Subject: Self-driving reach trucks for our pallet warehouses

We store boxed goods on pallets in our own buildings. We run the trucks ourselves and our own fitters repair them. Night shifts are hard to staff, so we want a reach truck that fetches and racks pallets without a driver. A person standing aboard must still be able to drive it by hand. We expect to take 150 a year.

It has to lift 1,814 kg, with the load's centre 610 mm ahead of the forks' upright face, to 5,334 mm, and 1,134 kg to 7,620 mm. Laden, it should lift at 0.2 m/s or faster and travel at 3 m/s on flat indoor concrete. Our aisles are 3.3 m wide, and we want 200 mm of that left over when the truck turns to face the rack. Our doors are 3.8 m high. Please keep the truck within 1.5 m wide and 4.0 t with its battery.

The pallets are 1,219 mm deep and 1,016 mm wide. The lowest row stands on the floor, so only the forks may go under a pallet. The forks should correct 80 mm to either side while the truck stands still, and tip 2 degrees down and 3 degrees up.

Two things we already own must fit. The batteries are 36 V lead-acid, 310 x 990 mm and 745 mm high over the lifting eyes, and weigh 730 kg. They roll out sideways onto carts at 181 mm above the floor, and their plugs carry 640 A. The fork arms are 45 x 102 x 1,067 mm and hang on ISO 2328 class II A bars.

The truck must meet ISO 3691-4 for driverless trucks. It needs a stop button aboard and a remote stop, and one fault in the stop circuit must not keep it moving. Our fitters must be able to change batteries, wheels and motors without taking the mast off.

The designer's answer:

**Under a 3.8 m door, up to 7.6 m**

The forks' top lies 50 mm above the floor when lowered, so the mast must lift 7,570 mm. The door decides how many stages that takes. In rails that end 3,327 mm above the floor I get 2,615 mm from each moving stage and 2,340 mm from the carriage. Two moving stages give 2 x 2,615 + 2,340 = 7,570 mm. With one moving stage the rails would have to be about 1,308 mm longer, or 4.6 m, which fails at the door. So I nest three pairs of channels, each 55 mm further in.

One free lift cylinder of 75 mm bore raises the carriage through chains at 2:1. Two 50 mm rams raise the middle stage, whose chains draw up the inner one. I estimate 530 kg for carriage and forks, 310 kg for the inner stage and 290 kg for the middle one. With 1,814 kg aboard, the free lift needs 2 x 2,344 x 9.81 / 4,418 mm² = 104 bar. The main rams need (2 x 2,654 + 290) x 9.81 / 3,927 mm² = 140 bar. The carriage therefore rises first without a sequence valve, and both pressures stay under the 175 bar relief. At 0.23 m/s the free lift takes 4,418 mm² x 115 mm/s = 30.5 l/min, which the 23 cm³ pump gives at about 1,330 rpm. A BL544 chain breaks at 66.7 kN and carries 2,654 x 9.81 / 2 = 13.0 kN, a factor of 5.1. ISO 3691-1 asks for 5, which leaves my estimates only 66 kg of error, so the moving parts must be weighed before release and a stronger chain chosen if they are heavier.

**Setting a pallet down beyond the legs**

Only the forks may go under a pallet, so the legs stop short of it and the load travels. The leg tips lie 589 mm ahead of the drawn-in fork face, and I choose 610 mm of reach. One way is to roll the whole mast along tracks in the legs. That moves about a tonne of mast with every stroke and cuts tracks into the very bars that carry the truck. I fix the mast to the chassis and put a single pantograph on the carriage. The price is weight aloft and a long lever.

At full reach the payload hangs 1,603 mm ahead of the carriage's chains: 17.8 kN x 1.603 m = 28.5 kN m. Rollers 740 mm apart take this as 19 kN on each side. In the pantograph, each 25 mm outer arm sees 8.9 x 0.330 + 11.9 x 0.306 = 6.6 kN m at the crossing. There it is 144 mm deep with a 40 mm bore, which gives 76 MPa in S355.

The fork frame stays level as it moves, so the reach cylinders mostly fight friction and lean. Two 40 mm bores at 175 bar, on the 107 mm lever of the drawn-in position, push 5.2 kN at the forks. A mast that leans by 3 % asks for 0.5 kN.

For tilt, the payload's 17.8 kN x 0.735 m = 13.1 kN m meets a 63 mm cylinder on a 398 mm lever, which gives 21.7 kN m at 175 bar. For sideshift, the fork carriage hangs on a hardened shaft and leans on two bronze pads, with about 45 kN on each level. At a friction of 0.1 to 0.12 that asks for some 10 kN, against 19 kN from the 45 mm cylinder.

**Legs, ballast and the turn**

The 4 t limit leaves little room for dead ballast, so the battery serves as ballast between mast and drive. At full reach the load tips about the load wheels with 17.8 x 0.80 = 14.2 kN m. A truck of 3,230 kg balances this if its own centre lies 0.45 m behind them. The mast, the battery and the drive all stand further back than that.

For the legs I take more than they see with the rated load: the specified 3,230 kg and the load, all 5,044 kg on the load wheels, or 24.7 kN a leg. At the gusset's toe that is 11.3 kN m on a solid bar of 127 x 82.5 mm, or 78 MPa. Each of the four wheels then carries 12.4 kN on two 6205 bearings, whose static rating is 15.6 kN together. Their running life is still to be worked out. The wheels sit in rocking pairs so that both touch.

At the rear, one driven and steered wheel and a twin caster share an axle that rocks 2 degrees. The traction motor stands upright on the axle and does not steer, so its cables never twist. Its 16 N m through 20:1 gives 320 N m, of which I count on 300 N m. That is 1.75 kN at the tyre against about 1.0 kN of rolling drag. For steering I take 10 kN on the wheel and a friction of 0.6: 0.6 x 10,000 x 0.14 / 4 = 210 N m. The gear motor gives 65 N m x 4 = 260 N m, with more than twice that at peak.

**Making 150 a year**

That number does not pay for press tools, so nearly all of the chassis, mast and carriage is S355 plate and bar or rolled mast channel, cut, drilled and welded. Each pair of pivot bores is welded on one mandrel, because the pins have only 0.15 mm of play. Most covers are laser cut and folded. The drive wheel's hub has a deep rim round a thin web, so it is sand cast in ductile iron and then turned. The console is vacuum formed from ABS. I buy cylinders, motors, gearbox, bearings, mast rollers, valves and sensors.

**Lines up a moving mast**

The valves for reach, tilt and sideshift sit on the carriage, so only two hoses, one supply cable and one Ethernet cable have to follow it. They run over sheaves like the chains and stay taut. A switch on the fork frame splits the Ethernet cable for three cameras.

The stop button, remote receiver and two foot switches each have two channels to a safety controller. It drives two contactors in series, so one welded contact still leaves the other to open.

**Order of building and repair**

The chassis is welded first, then takes its load wheels, tank and controls. The mast is nested, with the carriage inside it, and bolts to the front wall with eight M16 screws. The two side covers go on next. The rear axle comes in from below with both its motors, and leaves the same way. Then follow the other covers, guard, sensors, forks and battery. A load wheel comes out once its circlip is off and its axle is driven out. The front one of a pair sits partly under the leg's nose, so the rear one must come out first. The battery rolls out once a screwed plate is off.

**Against the email**

- Lift 7,620 mm: met by the strokes. The load chart is kept by pressure and height sensors. Mast sway and stability at height are to be tested.
- Laden lift 0.2 m/s: met by calculation, 0.23.
- Travel 3 m/s: met by calculation at 167 rpm of the wheel.
- Aisle 3.3 m: met. Turning about the middle of the load wheels takes 1.73 m behind, at the roof's corner. Ahead it takes 1.03 m, even with the pallet 100 mm off the fork face. With 200 mm spare that makes 2.96 m.
- Door 3.8 m: met, 3,383 mm over the head cameras.
- Width 1.5 m: met, 1,347 mm.
- Mass 4.0 t: met on paper. The specification is 3,230 kg, but I estimate nearer 3.5 t with the battery. To be weighed.
- Sideshift and tilt: met, 102 mm each way for 80, 3 degrees down for 2 and 4 up for 3.
- Battery: met. Its 310 mm go into a bay of 325, its eyes pass 40 mm under the deck, the rollers carry it at 181 mm and the plug is rated for 640 A.
- Forks: met, on class II A bars 407 mm high overall, 76 mm above the forks' underside.
- Pallets on the floor: met with the forks level. At full reach the fork face stands 21 mm beyond the leg tips; each degree of downward tip takes about 12 mm of that at the pallet's foot.
- Driving by hand: met in layout, with a tiller, a control handle and two foot switches at a standing place.
- Driving by itself: four lidars, nine cameras and a computer are fitted. To be tested.
- Stop circuit: met in layout, fault tests to follow.
- ISO 3691-4: missed. The lidars are not specified as safety-rated detectors of people, so that function still needs one. Safety-rated laser scanners must watch both directions of travel and stop the truck through the safety controller; where they can see past the forks and the load has to be worked out.
- Repairs with the mast in place: met by the order above. To drop the rear axle with its motors, the truck must be raised about 0.85 m. The pump motor lifts out once the covers round it are off.

Some weak spots stay open. Only the drive wheel is braked. With some 5 kN of grip the laden truck slows at about 1 m/s² and needs 4.5 m to stop from full speed, so the software must choose its speed by that. Software can fail, so the safety controller must also measure the speed and brake when the truck could no longer stop within the scanners' view. Its speed sensor and its limits have to be worked out together with the scanners. The two inverters share a 550 A limit, so peak lift and peak drive do not come together. A lowered pallet has 14 mm on each side between the legs, even with the sideshift centred. One that lands on a leg could shed its load, so the controller must let the forks go below a lift of 320 mm only when they are level and at full reach, and lock reach and tilt while they are down there. At 320 mm a pallet's underside passes 105 mm above the legs, or 67 mm with the forks tipped fully down. The lock reads the free lift's stroke sensor and the inclinometers. It also holds when a person drives and when the forks are empty, because a light pallet hardly shows in the oil pressure. The price is that the truck parks with its forks reached out. Whether the 21 mm beyond the leg tips is enough under load is to be tested.

The model that follows has neither the scanners nor the speed check. Until both are in, no truck may be released to drive itself. The lock that keeps pallets above the legs is control software, of which the model has only the sensors. No truck may carry pallets until that lock is in and has been tried on it.

design.py (build123d, millimetres) builds the pieces and their assembly, and ends with product, the parts list, where each made piece names the folder of its shop programs. Its other words: bodies: what moves as one, the first standing still; joins: how the copies of a body hold; joints: a tree, each at 0 in the pose drawn; stops: copies that meet at the end of a range; loops: pins that close a linkage; couples: gears, screws, belts and cables; rolls: how it runs on the floor; cables: drawn only; order: each copy with the way it comes from, and how far; show: about six seconds of the product at work; along: threaded on before the wire is fixed; carries: the load of its use; yearly: how many are made in a year; spec: the ratings, loads, sizes and flows of such a product; drives: what moves each axis; tools: tool points with their payload; unit: two parts of one bought reducer or screw. Part 1 of 7:

FILE: design.py
"""Autonomous stand-up reach truck, 36 V, 1814 kg: triple mast, single pantograph, lidar and camera kit."""

import math
from functools import cache

from build123d import *


# The datum is the fork face, the centre plane and the floor. Plate work is laid out from it, a pair at the left
# side's place, the carriage with its forks down; turned pieces and bought units have their own origins.
UP, DOWN, FORE, AFT, LEFT, RIGHT = (0, 0, 1), (0, 0, -1), (-1, 0, 0), (1, 0, 0), (0, -1, 0), (0, 1, 0)
SIDES = (-1, 1)

# Inch stock, named by the nearest millimetre
SHEET_2, SHEET_3, PLATE_5, PLATE_6, PLATE_8, PLATE_10 = 1.9, 3.04, 4.76, 6.35, 7.94, 9.53
PLATE_13, PLATE_16, PLATE_19, PLATE_25, PLATE_32, PLATE_38, PLATE_102 = 12.7, 15.88, 19.05, 25.4, 31.75, 38.1, 101.6
PITCH = {4: 0.7, 5: 0.8, 6: 1, 8: 1.25, 10: 1.5, 12: 1.75, 16: 2, 20: 2.5}
CLEAR = {4: 4.5, 5: 5.5, 6: 6.6, 8: 9, 10: 11, 12: 13.5, 16: 17.5, 20: 22}
CIRCLIP = {20: (19, 1.2, 1.3), 25: (23.9, 1.2, 1.3), 40: (37.5, 1.75, 1.85)}  # DIN 471: groove, ring, groove's width
SHOULDER = {20: 2, 25: 2.2, 40: 3.8}  # DIN 471: the shaft beyond the groove
PIPE_THREAD = {"3/8": (16.66, 1.337), "3/4": (26.44, 1.814)}  # ISO 228: major diameter, pitch
FIXTURE_HOLE = 9  # holds a long plate to the mill's table while it is bored
RING_PRESS, TYRE_PRESS = 0.015, 0.09  # a bearing's ring, the press-on tyre
PIN_PLAY, PIN_PRESS, PIN_HEAD, END_PLAY, LEAD_IN = 0.06, 0.05, 3, 0.2, 0.8
PIVOT_PLAY, THRUST_GAP, SHIM = 0.15, 5, 0.5  # each pair of pivot bores is welded on one mandrel

FREE_LIFT, STAGE_LIFT, REACH, SHIFT = 2340, 2615, 610, 102  # forks to 7620
TILT_DOWN, TILT_UP, STEER_LOCK, AXLE_ROCK, TANDEM_ROCK = 3, 4, 90, 2, 3
LIFTED, STEERED = 320, 45
PAYLOAD, LOAD_CENTRE = 1814, 610
# Load chart: 1814 kg up to a lift of 5334, 1134 kg above it; the controller holds to it by the pressure and height sensors

# Body
BODY_Y, BODY_REAR, BODY_TOP, GROUND_GAP = 511, 1222, 1283, 38
SKIRT_TOP, SILL_TOP, CORNER_R = 323, 140, 87
INSIDE_Y, INSIDE_REAR = BODY_Y - PLATE_10, BODY_REAR - PLATE_10
WHEEL_ARCH, BUMPER_LOW = ((857, GROUND_GAP), (935, 232, 60)), 100
FRONT_WALL, FRONT_WALL_TOP, REAR_WALL = 446.2, 1245, 790
BAY_FRONT, BAY_BACK = FRONT_WALL + PLATE_19, REAR_WALL + PLATE_16
DECK = 966
DECK_TOP, UNDER_TOP, TOE_TOP = DECK + PLATE_6, BODY_TOP - SHEET_3, GROUND_GAP + PLATE_25
BATTERY_X, BATTERY_Y, BATTERY_Z = (471, 781), 495, (181, 878)
ROLLER_D, ROLLER_BEARING, ROLLER_YS, ROLLER_RAIL_TOP = 38.1, (15, 32, 9), (-420, -140, 140, 420), 174  # on bearings 6002
ROLLER_SEAT = (REAR_WALL - BAY_FRONT) / 2 - 2.5 - ROLLER_BEARING[2]
ROLLER_Z, ROLLER_RAIL_Y = BATTERY_Z[0] - ROLLER_D / 2, (-480, -80)
RETAINER_X, RETAINER_SLOT, RETAINER_EYE = (361, 810), (470, 734, 230, 297), (608, 177)
RETAINER_SCREWS = [(x, z) for x in (FRONT_WALL + PLATE_19 / 2, REAR_WALL + PLATE_16 / 2) for z in (170, 305)]

# Outriggers
LEG_Y, LEG_W, LEG_H, LEG_X = 662, 127, 82.55, (-122, 329)
LEG_IN, LEG_TOP = LEG_Y - LEG_W, GROUND_GAP + LEG_H
LEG_MID = LEG_Y - LEG_W / 2
BOX_TIP, BOX_Z, BOX_HEEL = -589, (10, 139), -278
BOX_R = (BOX_Z[1] - BOX_Z[0]) / 2
GUSSET_X, GUSSET_TOP, CHEEK_FRONT = (38, 167, 360), 252, 228
LOAD_WHEEL_D, LOAD_WHEEL_W, TANDEM_X, TANDEM_HALF = 127, 95, -420, 70
LOAD_Z = LOAD_WHEEL_D / 2
LOAD_XS = (TANDEM_X - TANDEM_HALF, TANDEM_X + TANDEM_HALF)
AXLE_D, SPACER_D, ROCKER_SIZE, ROCKER_GAP = 25, 32, (212, 64), 0.5
WHEEL_BEARING, ROCKER_BUSH_D = (25, 52, 15), 28  # 6205
PALLET_GUIDE_X, PALLET_GUIDE_Z = (BOX_TIP + 4, TANDEM_X - ROCKER_SIZE[0] / 2 - 5), 55
SPACER_L = (LEG_W - LOAD_WHEEL_W) / 2 + ROCKER_GAP - END_PLAY / 2
TANDEM_W = LEG_W + 2 * (ROCKER_GAP + PLATE_8)

# Rear axle, drive unit and caster
PIVOT_Y, PIVOT_Z, PIVOT_D, BUSH_D, BUSH_L = -20, 168, 40, 44, 25
BOSS_D = 56
AXLE_FRONT, AXLE_REAR, AXLE_WEB_Y, AXLE_SPAN = BAY_BACK + THRUST_GAP, INSIDE_REAR - PLATE_16 - THRUST_GAP - PLATE_25, -88, (-440, 400)
AXLE_IN = AXLE_FRONT + PLATE_25
AXLE_GRIP = AXLE_IN - REAR_WALL + 1  # the thrust washers take the drive's push; the circlips stand clear
DRIVE_X, DRIVE_Y, DRIVE_SEAT, CASTER_Y, CASTER_SEAT = 1018, -318, 492, 290, 245
DRIVE_TOP, CASTER_TOP = DRIVE_SEAT + PLATE_25, CASTER_SEAT + PLATE_25
STOP_YS, STOP_H = ((-425, -375), (330, 380)), 28
TYRE_D, TYRE_W, TYRE_BORE, TYRE_OFFSET = 343, 140, 241.3, 15  # press-on tyre 13.5 x 5.5 x 9.5 inch
TYRE_Z, HUB_SEAT = TYRE_D / 2, TYRE_BORE + TYRE_PRESS
HUB_W, HUB_WEB, HUB_PILOT, HUB_BOLT_R, HUB_RIM, HUB_PAD, HUB_LEAD = 130, 22, 70, 52, TYRE_BORE - 28, 140, (240, 18)
LAYSHAFT_Y, SPUR_RATIO, BEVEL_RATIO = 100, 3, 20 / 3
MODULE, RING_TEETH, PINION_TEETH, GEAR_W, BACKLASH = 4, 80, 20, 32, 0.25
GEAR_Z, GEAR_BORE, GEAR_BOLT_R, SLEW_BOLT_R = 420, 120, 90, 130
STEER_CENTRES, STEER_BEARING = MODULE * (RING_TEETH + PINION_TEETH) / 2, 54
STEER_X = DRIVE_X + STEER_CENTRES * math.cos(math.radians(STEER_BEARING))
STEER_Y = DRIVE_Y + STEER_CENTRES * math.sin(math.radians(STEER_BEARING))
MOTOR_D, MOTOR_H, MOTOR_PILOT, MOTOR_EAR_R, EAR_T = 190, 300, 110, 116, 15
STEER_PILOT, STEER_EAR_R, STEER_SHAFT, STEER_MOTOR_H, HUB_KEYWAY = 60, 55, 25, 270, (8.05, 3.3)
BRAKE_H, BRAKE_BOLT_R = 66, 72.5
CASTER_D, CASTER_W, CASTER_TRAIL, CASTER_HEAD_D, CASTER_HEAD_TOP = 200, 56, 50, 110, 219
CASTER_BOLT_R, SWIVEL_BOLT_R = 36, 70
SLEW_FOOT, SLEW_SCREW_SEAT, SLEW_SPIGOT, SLEW_DOWEL, FOOT_T = GEAR_Z + GEAR_W, 20, 10, (10, 40), 6
CASTER_TRACK = PLATE_25 / 2 + SPACER_L + CASTER_W / 2

# Mast: three nested pairs of channel, each stage a step further in and forward
MAST_Y, MAST_REAR, MAST_TOP, STAGE_FOOT = 381, 370, 3327, 70
RAIL_DEPTH, RAIL_FLANGE, RAIL_WALL, STAGE_GAP, STAGE_STEP = 152.4, 50.8, 15.88, 4.2, 19
OUTER_X, MIDDLE_X, INNER_X = (MAST_REAR - RAIL_DEPTH / 2 - k * STAGE_STEP for k in range(3))
MIDDLE_Y, INNER_Y, CARRIAGE_Y = (MAST_Y - k * (RAIL_FLANGE + STAGE_GAP) for k in (1, 2, 3))
MIDDLE_REAR, INNER_REAR = MAST_REAR - STAGE_STEP, MAST_REAR - 2 * STAGE_STEP
LIP_W, LIP_FOOT, LIP_PLAY = 31.75, 220, 0.8
MAST_ROLLER_D, TOP_ROLLER_D, ARM_ROLLER_D, MAST_ROLLER_W = 120, 87, 75.6, 34
STUB_D, STUB_COLLAR_D, STUB_COLLAR, STUB_SPIGOT = 40, 57, 4.6, (20, 10)
DOWEL_D, DOWEL_IN_STUB, DOWEL_IN_PLATE = 25, 9, 7.5  # a hollow dowel takes the shear off each screwed stub
CARRIAGE_STOP_Z, CARRIAGE_STOP_W = (3297, 3325), 100
FOOT_ROLLER_Z, HEAD_Z, HEAD_X = 140, (3186, 3332), (218, 556)
TOP_ROLLER_Z = sum(HEAD_Z) / 2
MOUNT_LEG, MOUNT_Z, PAD_X, PAD_Z = 76.2, (260, 1235), (228, 420), (1139, 1245)
MOUNT_BOLT_Y, MOUNT_BOLT_ZS, GREASE_PLUG = 418, (305, 600, 895, 1190), (348, 1267)
OUTER_TIE_Z, MIDDLE_TIE_Z, MIDDLE_HEAD_Z, INNER_TIE_Z, INNER_HEAD_Z, SHELF_Z = 2272, 2330, 3145, 1400, 3290, 200
TIE_OPENING_X, TIE_OPENING_Y, MIDDLE_TIE_REAR, INNER_TIE_REAR, INNER_TIE_Y, SHELF_REAR = 452, 250, 534, 445, 206, 440
LIFT_X, LIFT_Y, LIFT_BARREL, LIFT_BORE, LIFT_ROD, LIFT_GLAND = 410, 280, 66.7, 56, 50, 75
FREE_X, FREE_BARREL, FREE_BORE, FREE_ROD, FREE_BARREL_TOP, CROSSHEAD_Z = 383, 88.9, 75, 60, 1650, 1720
PISTON_L, CYLINDER_BASE, GUSSET_LEG, TIE_GUSSET_Y, SHELF_RIB_H = 60, 45, 90, MAST_Y - 10, 50
BASE_TOP, SHELF_TOP = TOE_TOP + PLATE_19, SHELF_Z + PLATE_25
SHEAVE_D, SHEAVE_TREAD, SHEAVE_W, SHEAVE_GAP, CHAIN_D = 124, 97, 36, 2, 15  # for leaf chain BL544: 66.7 kN, five times its load
SHEAVE_BEARING = (40, 80, 30.2)  # 3208
CHAIN_R, CHAIN_OUT = (SHEAVE_TREAD + CHAIN_D) / 2, SHEAVE_GAP + SHEAVE_W / 2
SHEAVE_X, SHEAVE_Z, CHAIN_Y = 425, MIDDLE_HEAD_Z + 72, TIE_OPENING_Y - CHAIN_OUT
CROSS_Y, CROSS_Z, CROSS_FACE = 114, 1780, FREE_X + CHAIN_OUT
DEAD_END_Y, DEAD_END_Z, CHAIN_LUG_Z = 62, 1540, 300
BEARING_OUT = CHAIN_OUT - SHEAVE_BEARING[2] / 2
HOSE_D, FEED_D, CABLE_D = 10, 17, 8  # outside diameters: DN5 to the carriage, DN10 to the lift cylinders, the trailing cables
HOSE_TREAD, HEAD_TREAD, HOSE_SHEAVE_W, HOSE_GROOVE, HOSE_JOURNAL, HOSE_BOSS, CLIP_RECESS = 82, 119, 24, 20, 25, 33, 4
HOSE_SHEAVE_X, HOSE_SHEAVE_Z, HOSE_BRACKET_Y = 508, 3253, 84
HOSE_Y, FEED_Y = HOSE_BRACKET_Y + SHEAVE_GAP + HOSE_SHEAVE_W / 2, HOSE_BRACKET_Y - PLATE_13 - SHEAVE_GAP - HOSE_SHEAVE_W / 2
HOSE_WAY_Y, CLAMP_X, HEAD_BAR_BOW = (40, 122), 526, (612, 130, 230)
CROSS_HOSE_OUT = BEARING_OUT + SHEAVE_BEARING[2] + END_PLAY + CIRCLIP[STUB_D][2] + SHOULDER[STUB_D]
TWIN_CLAMP, FEED_CLAMP, CLAMP_L = (36, 27, 20), (42, 33, 26), 30  # DIN 3015: width, height, pitch
SHELF_RUN, BEAM_RUN = ((431, 104), (346, 66)), ((351, 160), (290, 66))  # the lines' level runs through their clamps
FREE_PORT_Z, FREE_PORT_TURN, FREE_PORT_SEAT, ELBOW = 22, 50, FREE_BARREL / 2 - 2, (31, 45)
MAIN_PORT_Z, MAIN_PORT_SEAT, FEED_BEND = CYLINDER_BASE - 12, LIFT_BARREL / 2 - 3, 65
LIFT_FEET, FREE_CHAIN_Y = [(LIFT_X, side * LIFT_Y) for side in SIDES], CROSS_Y + CHAIN_R
OUTER_ANCHORS, SHELF_ANCHORS = ([(SHEAVE_X + way * CHAIN_R, side * CHAIN_Y) for side in SIDES] for way in (1, -1))
DEAD_ANCHORS, LUG_ANCHORS = ([(FREE_X, side * y) for side in SIDES] for y in (DEAD_END_Y, FREE_CHAIN_Y))
ANCHOR_H, ANCHOR_STUD, TAKE_UP, NUT_H, JAM_NUT_H, GLAND_L = 42, 66, 45, 14.8, 8, 70  # the take-up is more than two links

# Carriage and pantograph
TRACK_DEPTH, TRACK_FLANGE, GUIDE_FLANGE, TRACK_WALL = 101.6, 47.6, 44.45, 12.7
CARRIAGE_Z, CARRIAGE_ROLLER_ZS = (80, 960), (150, 700, 890)
CARRIAGE_FRONT, CARRIAGE_BACK = INNER_X - TRACK_DEPTH / 2, INNER_X + TRACK_DEPTH / 2
TOP_BEAM_Z, LOW_BEAM_Z = (860, 1180), (262, 400)
ARM_L, ARM_END_R, ARM_MID_R, ARM_FOOT_Z, FOLDED = 900, 45, 72, 125, 50
ARM_LEAN = math.degrees(math.asin(FOLDED / ARM_L))
REACH_ANGLE = math.degrees(math.asin((FOLDED + REACH) / ARM_L)) - ARM_LEAN
ARM_TOP_Z = ARM_FOOT_Z + ARM_L * math.cos(math.radians(ARM_LEAN))
FRAME_X, CROSSING = INNER_X - FOLDED, (INNER_X - FOLDED / 2, (ARM_FOOT_Z + ARM_TOP_Z) / 2)
OUTER_ARM_Y = CARRIAGE_Y - TRACK_FLANGE - STAGE_GAP  # outside faces
INNER_ARM_Y = OUTER_ARM_Y - PLATE_25 - THRUST_GAP
SHAFT_LUG_Y = INNER_ARM_Y - PLATE_25 - THRUST_GAP
UPRIGHT_Y = OUTER_ARM_Y + THRUST_GAP + PLATE_25
TILT_ARM_Y = UPRIGHT_Y + THRUST_GAP + PLATE_25
GUIDE_Y, GUIDE_Z = INNER_ARM_Y - PLATE_25 - STAGE_GAP - TRACK_FLANGE, (100, 570)  # the web's back
GUIDE_FRONT = FRAME_X - TRACK_DEPTH / 2
ARM_PLATE_ALONG, ARM_PLATE_OUT, ARM_TIE_ALONG = (140, 370), 50, (80, 268)
HOSE_BAR_X, HOSE_BAR_Z, HOSE_BAR_CLAMPS = 142, (975, 1025), (-40, 0, 40)
REACH_BASE, REACH_EYE, REACH_Y = (INNER_X + 50, ARM_TOP_Z - 205), (INNER_X - 45, ARM_TOP_Z - 523), 25.7
EYE_PIN, EYE_D, EYE_W, EYE_NECK, EYE_LUG_R = 20, 40, 25, 24, 22
REACH_CLOSED, REACH_STROKE = 325, 150
FRAME_BEAM_Z, FLANGE_D, FLANGE_T, FLANGE_SCREW_R = (465, 680), 76, 6, 29
TILT_PIVOT, TILT_EYE, TILT_BASE = (125, 620), (100, 222), (305, 222)
TILT_BAR_X, TILT_BAR_Z, WEAR_PAD_Y = 84, (90, 190), 145
SHIFT_SHAFT, SHIFT_SHAFT_D, SHIFT_BUSH_D, SHIFT_RAM = (114, 425), 38.1, 42.07, (75, 340)
SHIFT_BARREL, SHIFT_BORE, SHIFT_PLAY, SHIFT_LUG_R, TILT_ARM_REAR, ROD_FLOAT = 55, 45, 0.3, 28, 162, 0.5
PIVOT_GRIP, PAD_SIZE, KEEPER_Y, TILT_FRONT = 2 * PLATE_25 + THRUST_GAP, (101.6, 76.2), EYE_W / 2 + 0.5, 79
TILT_ARM_IN, TILT_LUG_Y, TILT_CLOSED, TILT_STROKE = TILT_ARM_Y - PLATE_25, GUIDE_Y - PLATE_13, 183, 50
SHIFT_BARREL_Y = TILT_ARM_IN - SHEET_2
ARM_TOP, FRAME_TOP = (INNER_X, ARM_TOP_Z), (FRAME_X, ARM_TOP_Z)
SHIFT_LUG_Y, OUTER_LUG_Y = TILT_ARM_IN - SHIFT - 1, TILT_ARM_Y + SHIFT + 1 + PLATE_32  # a lug on each side of each tilt arm
CARRIAGE_VALVE, LEAN_SENSOR, CAMERA_SWITCH = (0, 1130), (100, 1135), (0, 600)

# Forks and fork bars: ISO 2328 class II A
FORK_L, FORK_W, FORK_T, FORK_LOW, FORK_Y, FORK_TAPER, FORK_TIP = 1067, 102, 45, 5, 250, 560, 12
FORK_TOP, BAR_FACE = FORK_LOW + FORK_T, FORK_T + 0.5
BAR_LOW, BAR_SPAN, BAR_LIP, BAR_Y = FORK_LOW + 76, 407, (16, 13), 401
BAR_TOP, BAR_BACK, BAR_H = BAR_LOW + BAR_SPAN, BAR_FACE + PLATE_32, 101.6
HOOK_T, LIP_ANGLE, NOTCH, NOTCH_PITCH, NOTCH_YS = 32, 20, (16, 10), 50, (150, 350)
LIP_FOOT_X = BAR_FACE + BAR_LIP[0] + BAR_LIP[1] * math.tan(math.radians(LIP_ANGLE))
FORK_STOP_Y, FORK_STOP = NOTCH_YS[0] - FORK_W / 2 - 1, (25, 50)
END_Y, END_TOP, END_REAR, END_PLATE_SCREWS = BAR_Y + PLATE_19, 760, 135, ((108, 148), (108, 170))
HOOP_BAR, HOOP_Z, HOOP_R, HOOP_FRONT = (57.15, 12.7), (194, 1251), 50, FORK_T
HOOP_BOLTS, BACKREST_RAIL_Z, SLAT, SLAT_YS = ((78, 388), (78, 732)), 625, (38.1, 9.53), (-300, -180, -60, 60, 180, 300)

# Covers
COVER_FRONT, COVER_KNEE, COVER_SLOPE_END, SEAM_X, COVER_RETURN = 368, 1220, 518, 872, 110
FOLD_R, LIP = SHEET_3, 36
FOLD = FOLD_R + SHEET_3
VENT_X, VENT_ZS, VENT_W = (976, 1073), (455, 481, 507, 533), 11
BAY_WALL_Y, CAB_GATE_Y, TOP_COVER_Y, COVER_RAIL_Y = 10, 370, 428, 415
LID_TOP = BODY_TOP + SHEET_3
CONSOLE_X, CONSOLE_Y, CONSOLE_H, CONSOLE_RIM, CONSOLE_WALL = (592, 852), (40, 380), 45, 18, 3.35

# Guard, roof box and mesh
GUARD_X, GUARD_Y, GUARD_TOP, GUARD_LOW = (566, 1215), 500, 2413, (2285, 2345)
GUARD_ARM_X, GUARD_ARM_Z, RIB_H, RIB_YS = 228, (2270, 2422), 50.8, [139 * (k - 2.5) for k in range(6)]
ROOF_X, ROOF_TOP, GUARD_SUNK = (690, 1235), GUARD_TOP + PLATE_6, 2
BOX_X, BOX_Y, BOX_TOP, HOOD_LIP, BOX_SIDE_SCREW = (733, 1229), 280, 2665, 26, (822, 2524)
POST_X, POST_Y, POST_D, POST_JOG_X, POST_JOG_Z = 1170, 465, 38.1, 1085, 1835
MESH_X, MESH_Y, MESH_PITCH, MESH_WIRE = 503.5, 340, 50, 4

# Sensors and lamps
LIDAR_D, LIDAR_H, LIDAR_PITCH, CAMERA_PITCH, CAMERA_OFFSET, LAMP_PITCH, BEACON_PITCH = 87, 66, 60, 28, 24, 110, 72
SIDE_LIDAR_Z, SIDE_LIDAR_LEAN, SIDE_LIDAR_OUT, ROOF_LIDAR_X = 2085, 30, 62, 1172
STALK_Y, STALK_XS, STALK_DROP, STALK_LEAN, STALK_ARM = 278, (1112, 1030), 195, 35, 125
STALK_W, BRACKET_FRONT, LINK_W = 40, OUTER_X - RAIL_DEPTH / 2 - 9, 50
SIDE_CAMERA, RAIL_CAMERA, HEAD_CAMERA, STAND_FOOT, BEACON = (74, 270), (362, 2290), (555, 3365), (500, 3312), (1112, -440)
RIB_TAB_XS, RIB_TAB_Z = (640, 1005, 1085), 2378
SIDE_LAMP, LIGHT_STRIP = (645, 2355), (935, 2384, 430)
HEIGHT_SENSOR, HEIGHT_SENSOR_PITCH, WIRE_NOZZLE, WIRE_STUD = (425, -346), 88, 20, 10
STOP_BUTTON, TILLER, HANDLE, DISPLAY = (842, -330), (1090, -205), (770, 230), (660, 110)

# Hydraulics and electrics
TANK_X, TANK_Y, TANK_TOP, TANK_OUTLET, FILTER, FILLER = (468, 787), (-465, -25), 1215, (-250, 1018), (610, -110), (610, -330)
TANK_FLOOR, TANK_DRAIN = DECK_TOP + 10, (560, -400)  # filled with 27 l; the rams take 15.5, which leaves 70 mm over the pick-up
OUTLET_D, OUTLET_COLLAR, OUTLET_THREAD, PICK_UP, HOSE_END_L, DRAIN_BOSS_D, HATCH_D = 38, 4, 20, (20, 40, 56), 62, 30, 100
TANK_OUTLET_PROFILE = [(0, -62), (OUTLET_D - 2, -62), (OUTLET_D, -61), (OUTLET_D, 0), (OUTLET_D + 8, 0), (OUTLET_D + 8, OUTLET_COLLAR - 1), (OUTLET_D + 6, OUTLET_COLLAR), (0, OUTLET_COLLAR)]
PUMP_X, PUMP_Y, PUMP_SHELF, PUMP_EAR_R, BUFFER_H, PUMP_MOTOR_H = 935, -105, 930, 116, 30, 285
VALVE, BOARD, PUMP_INVERTER, CONTACTOR, FUSE, CONVERTER = (540, 95), (700, 90), (600, 265), (680, 432), (535, 385), (550, 455)
CONTACTOR_PITCH, CONTROL_FUSE, SAFETY_CONTROLLER = 64, (440, 1090), (225, 1190)
TRACTION_INVERTER, STEER_CONTROLLER, STEER_FUSE, HORN = (-370, 1050), (-420, 690), (-400, 855), (-110, 660)
INVERTER_SIZE, BOARD_SIZE, POWER_BOARD_SIZE, BOARD_T, STANDOFF_H = (230, 160, 70), (150, 100), (120, 80), 1.6, 15
COMPUTER, POWER_BOARD, SWITCH, FAN = (1010, 110), (850, -170), (1090, -170), (-40, 2545)
PEDAL, PRESENCE, CABLE_SLOT = (1110, 130), (900, 340), (-470, -215, 1222, 1268)

# The load
PALLET_X, PALLET_Y, PALLET_BOARD, PALLET_BLOCK = (-1319, -100), 508, 18, (180, 100, 90)
BIN_H, LOAD_H, LOAD_INSET = 340, 1335, 15
PALLET_TOP = FORK_TOP + PALLET_BOARD


def at(point, way=UP, x=None):
    return Location(Plane(point, x_dir=x, z_dir=way))


def seats(way, spots, level):
    """Screw seats that face `way`, on the plane at that level."""
    k = [abs(v) for v in way].index(1)
    return [at((*spot[:k], level, *spot[k:]), way) for spot in spots]


def flanks(spots, y, inward=False):
    """The same seats (x, z) on the left and on the right."""
    return [seat for side in SIDES for seat in seats((0, -side if inward else side, 0), spots, side * y)]


def ring(centre, radius, count, start=0):
    turns = [math.radians(start + 360 * k / count) for k in range(count)]
    return [(centre[0] + radius * math.cos(t), centre[1] + radius * math.sin(t)) for t in turns]


def grid(centre, du, dv):
    """Two or four spots about a centre."""
    return [(centre[0] + u, centre[1] + v) for u in sorted({-du / 2, du / 2}) for v in sorted({-dv / 2, dv / 2})]


def run_clamp(run, side, z):
    """The seat of a clamp in the middle of a level run; its y lies along the lines."""
    (x0, y0), (x1, y1) = run
    return at(((x0 + x1) / 2, side * (y0 + y1) / 2, z), UP, (y0 - y1, side * (x1 - x0), 0))


def mirrored(spots):
    return [(side * u, v) for side in SIDES for u, v in spots]


# Screw patterns
MOUNT_BOLTS = mirrored([(MOUNT_BOLT_Y, z) for z in MOUNT_BOLT_ZS])
GUARD_SCREWS, BRACKET_SCREWS = (grid((OUTER_X, sum(GUARD_ARM_Z) / 2), *span) for span in ((76, 80), (CAMERA_PITCH, sum(GUARD_ARM_Z) - 2 * RAIL_CAMERA[1])))
SIDE_LIDAR_SCREWS, HEAD_CAMERA_SCREWS = grid((OUTER_X, SIDE_LIDAR_Z + 55), 60, 0), grid((STAND_FOOT[0], TOP_ROLLER_Z), CAMERA_PITCH, 2 * (STAND_FOOT[1] - TOP_ROLLER_Z))
SLEW_BOLTS, GEAR_BOLTS = ring((DRIVE_X, DRIVE_Y), SLEW_BOLT_R, 8, STEER_BEARING + 22.5), ring((0, 0), GEAR_BOLT_R, 6)
SLEW_DOWELS = ring((DRIVE_X, DRIVE_Y), SLEW_BOLT_R, 2, STEER_BEARING + 90)
MOTOR_BOLTS, STEER_BOLTS = ring((DRIVE_X, DRIVE_Y), MOTOR_EAR_R, 4, STEER_BEARING + 45), ring((STEER_X, STEER_Y), STEER_EAR_R, 4, 45)
SWIVEL_BOLTS, CASTER_BOLTS = ring((DRIVE_X, CASTER_Y), SWIVEL_BOLT_R, 4, 45), ring((0, 0), CASTER_BOLT_R, 4, 45)
HUB_BOLTS, BRAKE_BOLTS = ring((0, 0), HUB_BOLT_R, 6), ring((0, 0), BRAKE_BOLT_R, 3, 90)
PUMP_BRACKET_BOLTS, PUMP_EARS = grid((PUMP_Y, PUMP_SHELF - 105), 160, 60), ring((PUMP_X, PUMP_Y), PUMP_EAR_R, 4, 45)
TANK_SCREWS = grid((sum(TANK_X) / 2, sum(TANK_Y) / 2), 220, TANK_Y[1] - TANK_Y[0] + 40)
INVERTER_HOLES = (INVERTER_SIZE[0] - 16, INVERTER_SIZE[1] - 16)
DECK_SCREWS = [*grid(PUMP_INVERTER, *INVERTER_HOLES), *grid(VALVE, 0, 110), *grid(CONTACTOR, 80, CONTACTOR_PITCH), *grid(FUSE, 120, 0), *grid(CONVERTER, 140, 0)]
WALL_SCREWS = [*grid(TRACTION_INVERTER, *INVERTER_HOLES[::-1]), *grid(STEER_CONTROLLER, 0, 150), *grid(STEER_FUSE, 0, 66), *grid(HORN, 0, 110)]
CONTROL_FUSE_SCREWS, SAFETY_SCREWS = grid(CONTROL_FUSE, 66, 0), grid(SAFETY_CONTROLLER, 150, 0)
BOARD_SCREWS = grid(BOARD, BOARD_SIZE[0] - 12, BOARD_SIZE[1] - 12)
POWER_BOARD_SCREWS = grid(POWER_BOARD, POWER_BOARD_SIZE[0] - 12, POWER_BOARD_SIZE[1] - 12)
COVER_SCREWS, SEAM_SCREWS = mirrored([(BODY_Y - 24, 400), (BODY_Y - 24, 890)]), mirrored([(BODY_Y - 24, 620), (BODY_Y - 24, 1180)])
TOP_SCREWS = [(x, side * COVER_RAIL_Y) for side in SIDES for x in (570, 750)]
BAY_WALL_SCREWS, DOOR_SCREWS = [(BAY_WALL_Y + 24, z) for z in (400, 800, 1100)], [(BAY_WALL_Y - 24, z) for z in (400, 800, 1200)]
LID_SCREWS = [(x, y) for x in (920, 1090) for y in (24 - BODY_Y, BAY_WALL_Y - 21)]
CAB_SCREWS = [(x, BODY_Y - 24) for x in (920, 1090)]
CONSOLE_SCREWS = grid((sum(CONSOLE_X) / 2, sum(CONSOLE_Y) / 2), 200, CONSOLE_Y[1] - CONSOLE_Y[0] + CONSOLE_RIM + 2)
MESH_SCREWS = [(MESH_X + 36, side * 160) for side in SIDES]
PEDAL_SCREWS = [*grid(PEDAL, 0, 130), *grid(PRESENCE, 0, 130)]
BOX_BOLTS, HOOD_SCREWS = grid((sum(BOX_X) / 2, 0), 400, 480), mirrored([(BOX_Y - 26, 2470), (BOX_Y - 26, 2620)])
ROOF_UNIT_SCREWS = [*grid(COMPUTER, 290, 140), *grid(SWITCH, 170, 0)]
ROOF_CABLE_HOLE = (790, 0)
TANK_TOP_SCREWS, TILLER_SCREWS = [*grid(FILTER, 0, 104), *grid(FILLER, 0, 70)], grid(TILLER, 84, 0)
CONTROL_SCREWS, FLANGE_SPAN = [*grid(HANDLE, 0, 56), *grid(DISPLAY, 0, 50)], (898, 1112)
SHIFT_RAM_SCREWS, PAD_SCREWS = grid((108, SHIFT_RAM[1]), 0, 26), grid((WEAR_PAD_Y, sum(TILT_BAR_Z) / 2), 60, 0)
CARRIAGE_VALVE_SCREWS, HEIGHT_SENSOR_SCREWS = grid(CARRIAGE_VALVE, 130, 0), grid(HEIGHT_SENSOR, HEIGHT_SENSOR_PITCH, 0)
CARRIAGE_STOP_SCREWS, CAMERA_SWITCH_PITCH = grid((INNER_X, sum(CARRIAGE_STOP_Z) / 2), 60, 0), 84
TIE_CLAMP_Z = OUTER_TIE_Z + CLAMP_L / 2 + 1
TIE_CLAMP_SCREWS = [*grid((0, TIE_CLAMP_Z), 2 * HOSE_Y, 0), *grid((FEED_Y, TIE_CLAMP_Z), FEED_CLAMP[2], 0)]
FORK_CAMERA, TILT_SENSOR, REACH_SENSOR = (-CAMERA_OFFSET, BAR_TOP - 55), (TILT_BAR_X + PLATE_32 / 2, -100), (-82, 250)
SIDE_CAMERA_SCREWS, SENSOR_PITCH = grid(SIDE_CAMERA, CAMERA_PITCH, 0), 44
STALKS, POST_TOPS = [(x, side * STALK_Y) for x, side in zip(STALK_XS, SIDES)], [(POST_X, -POST_Y), (POST_JOG_X, POST_Y)]
STALK_SCREWS, RECEIVER = [spot for stalk in STALKS for spot in grid(stalk, 22, 0)], (POST_JOG_X + 20, POST_JOG_Z - PLATE_25 / 2)
FAN_SCREWS, STRIP_SCREWS = grid(FAN, 105, 105), grid(LIGHT_STRIP[:2], LIGHT_STRIP[2] - 16, 0)

AXLE_FRONT_CLAMPS, AXLE_REAR_CLAMPS = [(-330, 470), (-110, 330), (300, 235)], [(-75, 330), (70, 230)]
UPRIGHT_CLAMPS, TILT_ARM_CLAMPS = [(172, 505), (168, 900)], [(108, 140), (122, 530)]

# Cable and hose ways
LIFT_HOSE_HOLE, DECK_SLOT, CONSOLE_HOLE = (352, 1150), (735, 778, 300, 490), (715, 170)
RISER_HOLE, HOSE_RISE_X, BAY_WALL_HOLES = (552, 0), 480, [(900, 375), (1110, 375)]
GROMMET_HOLE, ROOF_CABLE_D, RISER_SLOT, CLINCH_HOLE, PILOT_PIN = 34, 66, 13, 8.7, 6
SOCKET_ROWS, SOCKET_EDGE = {"interface": (6, 21), "power": (4, 24)}, 12  # sockets in a row, and their pitch


# ---- Sketch features ----


def outline(*corners, mode=Mode.ADD):
    """A face through the corners (u, v), or (u, v, radius) where they are rounded."""
    points, ends, edges = [Vector(*corner[:2]) for corner in corners], [], []
    for k, (corner, here) in enumerate(zip(corners, points)):
        if len(corner) == 2:
            ends.append((here, here))
            continue
        back, on = (points[k - 1] - here).normalized(), (points[(k + 1) % len(points)] - here).normalized()
        half, radius = math.radians(back.get_angle(on)) / 2, corner[2]
        ends.append((here + back * (radius / math.tan(half)), here + on * (radius / math.tan(half))))
        edges.append(Edge.make_three_point_arc(ends[-1][0], here + (back + on).normalized() * (radius / math.sin(half) - radius), ends[-1][1]))
    edges += [Edge.make_line(a[1], b[0]) for a, b in zip(ends, ends[1:] + ends[:1]) if (a[1] - b[0]).length > 1e-6]
    add(Face(Wire(edges)), mode=mode)


def symmetric(*corners, axis=0):
    """An outline from one half of it; the other half has the coordinate `axis` reversed."""
    outline(*corners, *[tuple(-v if k == axis else v for k, v in enumerate(corner)) for corner in reversed(corners)])


def rect(u0, u1, v0, v1, radius=0, mode=Mode.ADD):
    outline(*[(u, v, radius)[: 3 if radius else 2] for u, v in ((u0, v0), (u1, v0), (u1, v1), (u0, v1))], mode=mode)


def belt(*circles, mode=Mode.ADD):
    """The outline that a belt takes round the circles (u, v, radius), listed anticlockwise; radius 0 is a corner."""
    normals, edges = [], []
    for a, b in zip(circles, circles[1:] + circles[:1]):
        normals.append(math.atan2(b[1] - a[1], b[0] - a[0]) - math.acos((a[2] - b[2]) / math.dist(a[:2], b[:2])))
    rim = lambda circle, turn: Vector(circle[0] + circle[2] * math.cos(turn), circle[1] + circle[2] * math.sin(turn))
    for k, circle in enumerate(circles):
        start, sweep = normals[k - 1], (normals[k] - normals[k - 1]) % math.tau
        if circle[2]:
            edges.append(Edge.make_three_point_arc(*(rim(circle, start + sweep * f) for f in (0, 0.5, 1))))
        edges.append(Edge.make_line(rim(circle, normals[k]), rim(circles[(k + 1) % len(circles)], normals[k])))
    add(Face(Wire(edges)), mode=mode)


def discs(d, *spots, mode=Mode.ADD):
    with Locations(*spots):
        Circle(d / 2, mode=mode)


def holes(d, *spots):
    discs(d, *spots, mode=Mode.SUBTRACT)


def window(u0, u1, v0, v1, radius=0):
    rect(u0, u1, v0, v1, radius, Mode.SUBTRACT)


def folded(line, t, radius):
    """The section of a folded sheet: the line runs along one face, the metal lies to its left; a third number at a corner is its own inside radius."""
    points = [Vector(*p[:2]) for p in line]
    ways = [(b - a).normalized() for a, b in zip(points, points[1:])]
    lefts = [Vector(-way.Y, way.X) for way in ways]
    near, far = [line[0]], [tuple(points[0] + lefts[0] * t)[:2]]
    for k in range(1, len(line) - 1):
        inside, turns_left = (*line[k][2:], radius)[0], ways[k - 1].cross(ways[k]).Z > 0
        mitre = points[k] + (lefts[k - 1] + lefts[k]) * (t / (1 + lefts[k - 1].dot(lefts[k])))
        near.append((*line[k][:2], inside + t * turns_left))
        far.append((mitre.X, mitre.Y, inside + t * (not turns_left)))
    outline(*near, line[-1], tuple(points[-1] + lefts[-1] * t)[:2], *reversed(far))


def channel(depth, flange, wall):
    """A rolled channel: its back lies on v = 0, its flanges point to +v."""
    half = depth / 2
    return Face(Wire.make_polygon([(-half, 0), (half, 0), (half, flange), (half - wall, flange), (half - wall, wall), (wall - half, wall), (wall - half, flange), (-half, flange)]))


# ---- Solid features ----


def block(xs, ys, zs, mode=Mode.ADD):
    with Locations((min(xs), min(ys), min(zs))):
        Box(*(abs(b - a) for a, b in (xs, ys, zs)), align=Align.MIN, mode=mode)


def drum(d, z0, z1, *places, mode=Mode.ADD):
    """Round bars along z, from z0 to z1, at the origin or at the places."""
    with Locations(*(places or [(0, 0)])), Locations((0, 0, (z0 + z1) / 2)):
        Cylinder(d / 2, abs(z1 - z0), mode=mode)


def turned(*profile, mode=Mode.ADD):
    """A body of revolution about z through the corners (diameter, z)."""
    with BuildSketch(Plane.XZ) as half:
        outline(*[(d / 2, *rest) for d, *rest in profile])
    revolve(half.sketch, Axis.Z, mode=mode)


def flange(start, end, out, up, length, t=SHEET_3, radius=FOLD_R):
    """Folds a flange from the sheet's edge start-end, on its outside face: the bend runs `out`, the flange stands `up`."""
    with BuildSketch(Plane(start, x_dir=out, z_dir=Vector(out).cross(Vector(up)))) as section:
        folded([(0, 0), (radius + t, 0), (radius + t, length)], t, radius)
    run = Vector(end) - Vector(start)
    extrude(section.sketch, amount=run.length, dir=run.normalized())


def sink(places, *profile):
    """Cuts a hole of the profile (diameter, depth) into each seat."""
    with BuildPart() as tool:
        turned((0, 0), *[(d, -depth) for d, depth in profile], *([(0, -profile[-1][1])] if profile[-1][0] else []))
    with Locations(*places):
        add(tool.part, mode=Mode.SUBTRACT)


def drill(places, d, depth):
    sink(places, (d, 0), (d, depth))


def bore(places, d, depth):
    """A seat of H7 with a lead-in."""
    sink(places, (d + 2 * LEAD_IN, 0), (d, LEAD_IN), (d, depth))


def tap(places, d, depth):
    """A blind thread, drilled three pitches deeper."""
    core, bottom = round(d - PITCH[d], 1), depth + 3 * PITCH[d]
    sink(places, (d, 0), (d, depth), (core, depth), (core, bottom), (0, bottom + 0.3 * core))


def countersink(places, d, depth, below=0):
    """For an ISO 10642 head that lies so far below the face."""
    head = (2.24 * d if d < 16 else 2.02 * d) + 2 * below
    sink(places, (head, 0), (CLEAR[d], (head - CLEAR[d]) / 2), (CLEAR[d], depth))


def dowel_seat(places, depth, play=0):
    """The countersink of an M20 screw, with the bore of a hollow dowel under it."""
    sink(places, (40.4, 0), (DOWEL_D + play, (40.4 - DOWEL_D - play) / 2), (DOWEL_D + play, depth))


def gear_teeth(teeth):
    """Involute teeth of 20 degrees, one of them on +x, with the root that the hob leaves."""
    pitch_r, pressure = MODULE * teeth / 2, math.radians(20)
    base_r, tip_r, root_r = pitch_r * math.cos(pressure), pitch_r + MODULE, pitch_r - 1.25 * MODULE
    involute = lambda r: math.sqrt(max((r / base_r) ** 2 - 1, 0)) - math.acos(min(base_r / r, 1))
    half = lambda r: (math.pi * MODULE / 2 - BACKLASH) / (2 * pitch_r) + involute(pitch_r) - involute(r)
    polar = lambda r, turn: Vector(r * math.cos(turn), r * math.sin(turn))
    form_r, step, edges = max(base_r, root_r + 0.4 * MODULE), math.tau / teeth, []
    radii, foot = [form_r + (tip_r - form_r) * k / 4 for k in range(5)], half(form_r) + 0.36 * MODULE / root_r
    for centre in (step * k for k in range(teeth)):
        for side in SIDES:
            edges.append(Edge.make_spline([polar(r, centre + side * half(r)) for r in radii]))
            knees = [polar(root_r + up * MODULE, centre + side * (half(form_r) + out * MODULE / root_r)) for up, out in ((0.3, 0.04), (0.1, 0.14))]
            edges.append(Edge.make_spline([polar(form_r, centre + side * half(form_r)), *knees, polar(root_r, centre + side * foot)]))
        edges.append(Edge.make_three_point_arc(*(polar(tip_r, centre + f * half(tip_r)) for f in (-1, 0, 1))))
        edges.append(Edge.make_three_point_arc(*(polar(root_r, centre + turn) for turn in (foot, step / 2, step - foot))))
    add(Face(Wire(edges)))


def upright(y):
    """The sketch plane (x, z) of a plate whose right face lies at y; it is extruded to the left."""
    return Plane.XZ.offset(-y)


def across(x):
    """The sketch plane (y, z) of a plate whose front face lies at x."""
    return Plane.YZ.offset(x)


def level(z):
    return Plane.XY.offset(z)


# ---- Chassis ----


def make_front_wall():
    with BuildPart() as wall:
        with BuildSketch(across(FRONT_WALL)):
            rect(-INSIDE_Y, INSIDE_Y, GROUND_GAP, FRONT_WALL_TOP)
            holes(16, *MOUNT_BOLTS)
            holes(40, LIFT_HOSE_HOLE)
            holes(6, *CONTROL_FUSE_SCREWS)
        extrude(amount=PLATE_19)
        tap(flanks(RETAINER_SCREWS[:2], INSIDE_Y), 8, 14)
    return wall.part


def make_rear_wall():
    with BuildPart() as wall:
        with BuildSketch(across(REAR_WALL)):
            rect(-INSIDE_Y, INSIDE_Y, GROUND_GAP, UNDER_TOP)
            window(*CABLE_SLOT, 12)
            holes(50, TANK_OUTLET)
            holes(BOSS_D + 0.3, (PIVOT_Y, PIVOT_Z))
            holes(10, *PUMP_BRACKET_BOLTS)
            holes(6, *WALL_SCREWS, *COVER_SCREWS, *BAY_WALL_SCREWS, *SAFETY_SCREWS)
        extrude(amount=PLATE_16)
        tap(flanks(RETAINER_SCREWS[2:], INSIDE_Y), 8, 14)
    return wall.part


def make_skirt():
    """One strip round both sides and the rear, with the sills of the battery bay and the drive wheel's arch."""
    corner_x, corner_y, arch_z, inside = BODY_REAR - CORNER_R, BODY_Y - CORNER_R, WHEEL_ARCH[1][1], CORNER_R - PLATE_10
    with BuildPart() as skirt:
        with BuildSketch(level(GROUND_GAP)):
            folded([(GUSSET_X[2], -BODY_Y), (BODY_REAR, -BODY_Y), (BODY_REAR, BODY_Y), (GUSSET_X[2], BODY_Y)], PLATE_10, inside)
        extrude(amount=SKIRT_TOP - GROUND_GAP)
        block((0, RETAINER_X[1] + 1), (-BODY_Y, BODY_Y), (SILL_TOP, SKIRT_TOP), Mode.SUBTRACT)
        with BuildSketch(upright(0)):
            outline(*WHEEL_ARCH, (corner_x, arch_z), (corner_x, GROUND_GAP))
        extrude(amount=BODY_Y, mode=Mode.SUBTRACT)
        with BuildSketch(upright(BODY_Y)):  # the caster's side
            outline(WHEEL_ARCH[0], (WHEEL_ARCH[1][0], BUMPER_LOW), (corner_x, BUMPER_LOW), (corner_x, GROUND_GAP))
        extrude(amount=BODY_Y, mode=Mode.SUBTRACT)
        with BuildSketch(across(corner_x)):
            outline((-BODY_Y, 0), (BODY_Y, 0), (BODY_Y, BUMPER_LOW), (28 - corner_y, BUMPER_LOW, 15), (8 - corner_y, arch_z), (-BODY_Y, arch_z))
            discs(PIVOT_D + 16, (PIVOT_Y, PIVOT_Z))
        extrude(amount=CORNER_R, mode=Mode.SUBTRACT)
    return skirt.part


def make_toe_plate():
    with BuildPart() as plate:
        with BuildSketch(level(GROUND_GAP)):
            front = MAST_REAR - RAIL_DEPTH - 6
            symmetric((front, -LEG_IN), (GUSSET_X[2], -LEG_IN), (GUSSET_X[2], -INSIDE_Y), (FRONT_WALL, -INSIDE_Y), axis=1)
            for x, y in LIFT_FEET:  # the lift cylinders' screws come out through these
                window(x - 23, FRONT_WALL + 30, y - 23, y + 23, 20)
        extrude(amount=PLATE_25)
    return plate.part


def make_battery_floor():
    with BuildPart() as floor:
        with BuildSketch(level(SILL_TOP)):
            rect(BAY_FRONT, REAR_WALL, -INSIDE_Y, INSIDE_Y)
            holes(30, *grid((sum(BATTERY_X) / 2, 0), 0, 560))  # drains
        extrude(amount=-PLATE_13)
    return floor.part


def make_roller_rail():
    with BuildPart() as rail:
        with BuildSketch(across(BAY_FRONT)):
            rect(*ROLLER_RAIL_Y, SILL_TOP, ROLLER_RAIL_TOP)
            with Locations(*[(y, ROLLER_RAIL_TOP) for y in ROLLER_YS[:2]]):
                SlotOverall(2 * (ROLLER_RAIL_TOP - ROLLER_Z) + ROLLER_BEARING[1], ROLLER_BEARING[1] + 0.5, rotation=90, mode=Mode.SUBTRACT)
        extrude(amount=PLATE_13)
    return rail.part


def make_battery_roller():
    body, d, tip = (REAR_WALL - BAY_FRONT) / 2 - PLATE_13 - 1, ROLLER_BEARING[0] + 0.01, ROLLER_SEAT + ROLLER_BEARING[2] + 1
    with BuildPart() as roller:
        end = [(ROLLER_D, body - 2), (ROLLER_D - 4, body), (19, body), (19, ROLLER_SEAT), (d, ROLLER_SEAT), (d, tip - 1), (d - 2, tip), (0, tip)]
        turned(*[(size, -z) for size, z in reversed(end)], *end)
    return roller.part


def make_deck():
    with BuildPart() as deck:
        with BuildSketch(level(DECK)):
            rect(BAY_FRONT, REAR_WALL, -INSIDE_Y, INSIDE_Y)
            window(*DECK_SLOT, 15)
            holes(DRAIN_BOSS_D + 6, TANK_DRAIN)
            holes(6, *TANK_SCREWS, *DECK_SCREWS)
            holes(4, *BOARD_SCREWS)
        extrude(amount=PLATE_6)
    return deck.part


def make_cover_rail():
    low, knee = TANK_TOP + 12, COVER_SLOPE_END + 12
    with BuildPart() as rail:
        with BuildSketch(upright(PLATE_19 / 2 - COVER_RAIL_Y)):
            outline((BAY_FRONT, low), (knee - 30, low), (knee + 10, FRONT_WALL_TOP), (REAR_WALL, FRONT_WALL_TOP), (REAR_WALL, UNDER_TOP), (knee, UNDER_TOP), (BAY_FRONT, FRONT_WALL_TOP))
        extrude(amount=PLATE_19)
        tap(seats(UP, TOP_SCREWS[:2], UNDER_TOP), 6, 13)
    return rail.part


def make_cab_floor():
    with BuildPart() as floor:
        with BuildSketch(level(SKIRT_TOP)):
            outline((BAY_BACK, BAY_WALL_Y), (INSIDE_REAR, BAY_WALL_Y), (INSIDE_REAR, INSIDE_Y, CORNER_R - PLATE_10), (BAY_BACK, INSIDE_Y))
            holes(6, *CAB_SCREWS, *PEDAL_SCREWS)
            holes(CLEAR[12], (POST_X, POST_Y))
        extrude(amount=-PLATE_6)
    return floor.part


def make_post_foot():
    with BuildPart() as foot:
        with BuildSketch(level(SKIRT_TOP)):
            front, edge = POST_X - 45, 45 - POST_Y
            outline((front, -INSIDE_Y), (INSIDE_REAR, -INSIDE_Y, CORNER_R - PLATE_10), (INSIDE_REAR, edge), (POST_X, edge), (front, -POST_Y))
            holes(CLEAR[12], (POST_X, -POST_Y))
        extrude(amount=-PLATE_6)
    return foot.part


def make_pivot_lug():
    with BuildPart() as lug:
        with BuildSketch(across(INSIDE_REAR)):
            rect(PIVOT_Y - 70, PIVOT_Y + 70, PIVOT_Z - 55, PIVOT_Z + 55, 12)
        extrude(amount=-PLATE_16)
        bore([at((INSIDE_REAR, PIVOT_Y, PIVOT_Z), AFT)], PIVOT_D, PLATE_16)
    return lug.part


def make_pivot_boss():
    with BuildPart() as boss:
        turned((PIVOT_D + 2 * LEAD_IN, 0), (BOSS_D - 4, 0), (BOSS_D, -2), (BOSS_D, 2 - PLATE_16), (BOSS_D - 4, -PLATE_16), (PIVOT_D, -PLATE_16), (PIVOT_D, -LEAD_IN))
    return boss.part


def make_axle_stop():
    with BuildPart() as stop:
        with BuildSketch(Plane.YZ):
            rect(0, STOP_YS[0][1] - STOP_YS[0][0], 0, STOP_H)
        extrude(amount=PLATE_25)
    return stop.part


def make_retainer():
    with BuildPart() as retainer:
        with BuildSketch(upright(-INSIDE_Y)):
            rect(*RETAINER_X, SILL_TOP + 1, SKIRT_TOP, 5)
            window(*RETAINER_SLOT, 8)
            holes(14, RETAINER_EYE)
            holes(CLEAR[8], *RETAINER_SCREWS)
        extrude(amount=PLATE_10)
    return retainer.part


def make_floor_mat():
    x0, x1, y0, y1 = BAY_BACK + 10, INSIDE_REAR, BAY_WALL_Y + 10, BODY_Y - LIP - 4
    with BuildPart() as mat:
        with BuildSketch(level(SKIRT_TOP)):
            outline((x0, y0, 8), (x1, y0, 8), (x1, POST_Y - 50, 8), (POST_X - 30, POST_Y - 50, 20), (POST_X - 30, y1, 8), (x0, y1, 8))
            for x, y in (PEDAL, PRESENCE):
                window(x - 55, x + 55, y - 80, y + 80, 10)
        extrude(amount=8)
    return mat.part


# ---- Outriggers ----


def make_outrigger():
    with BuildPart() as bar:
        with BuildSketch(across(LEG_X[0])):
            rect(-LEG_Y, -LEG_IN, GROUND_GAP, LEG_TOP)
        extrude(amount=LEG_X[1] - LEG_X[0])
    return bar.part


def make_gusset():
    toe, knee, heel = GUSSET_X
    with BuildPart() as gusset:
        with BuildSketch(upright(-LEG_IN)):
            outline((toe, LEG_TOP), (LEG_X[1] + 2, LEG_TOP), (LEG_X[1] + 2, GROUND_GAP), (heel, GROUND_GAP), (heel, GUSSET_TOP, 10), (knee, GUSSET_TOP, 25), (toe + 55, LEG_TOP + 42, 60), (toe, LEG_TOP + 6))
        extrude(amount=PLATE_38)
    return gusset.part

def make_torque_block():
    """Carries the outrigger's twist into the toe plate and the mast's cheek."""
    with BuildPart() as torque:
        with BuildSketch(across(GUSSET_X[2])):
            rect(-LEG_IN, -MAST_Y - 1 - PLATE_19, TOE_TOP, GUSSET_TOP - 8)
        extrude(amount=-PLATE_102)
    return torque.part


def make_mast_cheek():
    with BuildPart() as cheek:
        with BuildSketch(upright(-MAST_Y - 1)):
            outline((CHEEK_FRONT, TOE_TOP), (FRONT_WALL, TOE_TOP), (FRONT_WALL, GUSSET_TOP), (CHEEK_FRONT, GUSSET_TOP, 12))
        extrude(amount=PLATE_19)
    return cheek.part


def wheel_box():
    low, high = BOX_Z
    outline((BOX_TIP, low, BOX_R), (BOX_HEEL - 24, low, 80), (BOX_HEEL + 62, GROUND_GAP, 80), (LEG_X[0], GROUND_GAP), (LEG_X[0], LEG_TOP), (TANDEM_X, high), (BOX_TIP, high, BOX_R))


def make_box_side():
    """The wheel spacers meet the rims of its two wide holes, and so stop the rocker."""
    with BuildPart() as side:
        with BuildSketch(upright(PLATE_13 - LEG_Y)):
            wheel_box()
            holes(SPACER_D + 2 * TANDEM_HALF * math.radians(TANDEM_ROCK), *[(x, LOAD_Z) for x in LOAD_XS])
            holes(AXLE_D, (TANDEM_X, LOAD_Z))
        extrude(amount=PLATE_13)
    return side.part


def make_box_nose():
    with BuildPart() as nose:
        with BuildSketch(upright(-LEG_IN - PLATE_13)):
            wheel_box()
            rect(BOX_TIP, BOX_TIP + 50, *BOX_Z, mode=Mode.INTERSECT)
            holes(LOAD_WHEEL_D + 14, (LOAD_XS[0], LOAD_Z))
        extrude(amount=PLATE_102)
    return nose.part


def make_box_heel():
    with BuildPart() as heel:
        with BuildSketch(upright(-LEG_IN - PLATE_13)):
            rect(BOX_HEEL, LEG_X[0], GROUND_GAP, LEG_TOP)
        extrude(amount=PLATE_102)
    return heel.part


def make_pallet_guide():
    """A ramp that leads the pallet's corner past the inner rocker and the axles' ends."""
    front, rear = PALLET_GUIDE_X
    with BuildPart() as guide:
        with BuildSketch(level(PALLET_GUIDE_Z)):
            outline((front, -LEG_IN), (rear, -LEG_IN), (rear, PLATE_13 - LEG_IN), (rear - 10, PLATE_13 - LEG_IN), (front, 1 - LEG_IN))
        extrude(amount=PLATE_38)
    return guide.part


def make_rocker():
    with BuildPart() as rocker:
        with BuildSketch():
            RectangleRounded(*ROCKER_SIZE, 24)
            holes(AXLE_D, (-TANDEM_HALF, 0), (TANDEM_HALF, 0))
        extrude(amount=PLATE_8)
        bore([Pos(0, 0, PLATE_8)], ROCKER_BUSH_D, PLATE_8)
    return rocker.part


def make_rocker_pivot():
    """Pressed through the box side from within, so that it can be driven out again."""
    seat, d, length = AXLE_D + PIN_PRESS, AXLE_D - PIN_PLAY, PLATE_13 + ROCKER_GAP + PLATE_8
    with BuildPart() as pivot:
        turned((0, 2), (AXLE_D + 5, 2), (AXLE_D + 6, 1.5), (AXLE_D + 6, 0), (seat, 0), (seat, 1 - PLATE_13), (d, -PLATE_13), (d, 1 - length), (d - 2, -length), (0, -length))
    return pivot.part


def headed_pin(size, grip, seat, play=PIN_PLAY):
    """A pin with a thin head on z = 0, a press seat under it, and a DIN 471 groove beyond its grip."""
    d, head, (groove, _, width) = size - play, size + 8, CIRCLIP[size]
    near = -grip - END_PLAY
    far, tip = near - width, near - width - SHOULDER[size]
    with BuildPart() as pin:
        turned((0, PIN_HEAD), (head - 1, PIN_HEAD), (head, PIN_HEAD - 0.5), (head, 0), (size + PIN_PRESS, 0), (size + PIN_PRESS, 1 - seat), (d, -seat), (d, near), (groove, near), (groove, far), (d, far), (d, tip + 0.5), (d - 1, tip), (0, tip))
    return pin.part


def make_load_axle():
    return headed_pin(AXLE_D, TANDEM_W, PLATE_8)


def make_wheel_spacer():
    hole = AXLE_D + 0.3
    with BuildPart() as spacer:
        turned((hole, 0), (SPACER_D - 1, 0), (SPACER_D, 0.5), (SPACER_D, SPACER_L - 0.5), (SPACER_D - 1, SPACER_L), (hole, SPACER_L))
    return spacer.part


# ---- Rear axle, drive unit and caster ----


def make_axle_front():
    left, right = AXLE_SPAN
    with BuildPart() as plate:
        with BuildSketch(across(AXLE_FRONT)):
            outline((left, GEAR_Z, 15), (-230, GEAR_Z, 80), (PIVOT_Y - 55, PIVOT_Z - 50, 40), (PIVOT_Y + 80, PIVOT_Z - 50, 40), (right, CASTER_TOP - 70, 15), (right, CASTER_TOP),
                    (0, CASTER_TOP, 20), (AXLE_WEB_Y, DRIVE_TOP), (left, DRIVE_TOP))
            holes(FIXTURE_HOLE, *AXLE_FRONT_CLAMPS)
        extrude(amount=PLATE_25)
        bore([at((AXLE_IN, PIVOT_Y, PIVOT_Z), AFT)], BUSH_D, PLATE_25)
    return plate.part


def make_axle_rear():
    web = AXLE_WEB_Y - PLATE_19
    with BuildPart() as plate:
        with BuildSketch(across(AXLE_REAR)):
            outline((web, DRIVE_SEAT), (web, CASTER_SEAT - 40), (PIVOT_Y - 45, PIVOT_Z - 50, 30), (PIVOT_Y + 50, PIVOT_Z - 50, 30), (150, CASTER_SEAT), (150, CASTER_TOP),
                    (0, CASTER_TOP, 20), (AXLE_WEB_Y, DRIVE_SEAT))
            holes(FIXTURE_HOLE, *AXLE_REAR_CLAMPS)
        extrude(amount=PLATE_25)
        bore([at((AXLE_REAR, PIVOT_Y, PIVOT_Z), FORE)], BUSH_D, PLATE_25)
    return plate.part


def make_axle_web():
    with BuildPart() as web:
        with BuildSketch(upright(AXLE_WEB_Y)):
            rect(AXLE_IN, AXLE_REAR, CASTER_SEAT - 20, DRIVE_SEAT)
        extrude(amount=PLATE_19)
    return web.part


def make_drive_plate():
    rear = AXLE_REAR + PLATE_25
    with BuildPart() as plate:
        with BuildSketch(level(DRIVE_SEAT)):
            belt((AXLE_IN, AXLE_SPAN[0], 0), (DRIVE_X, DRIVE_Y, SLEW_BOLT_R + 25), (rear, STEER_Y - 70, 0), (rear, AXLE_WEB_Y, 0), (AXLE_IN, AXLE_WEB_Y, 0))
            holes(CLEAR[10], *SLEW_BOLTS)
            holes(10, *MOTOR_BOLTS)
            holes(8, *STEER_BOLTS)
            holes(SLEW_DOWEL[0], *SLEW_DOWELS)
        extrude(amount=PLATE_25)
        bore([at((DRIVE_X, DRIVE_Y, DRIVE_TOP))], MOTOR_PILOT, PLATE_25)
        bore([at((STEER_X, STEER_Y, DRIVE_TOP))], STEER_PILOT, PLATE_25)
    return plate.part


def make_caster_plate():
    with BuildPart() as plate:
        with BuildSketch(level(CASTER_SEAT)):
            outline((AXLE_IN, AXLE_WEB_Y), (AXLE_REAR, AXLE_WEB_Y), (AXLE_REAR, AXLE_SPAN[1], 70), (AXLE_IN, AXLE_SPAN[1]))
            holes(CLEAR[10], *SWIVEL_BOLTS)
        extrude(amount=PLATE_25)
    return plate.part


def make_axle_pin():
    return headed_pin(PIVOT_D, AXLE_GRIP, PLATE_16, PIVOT_PLAY)
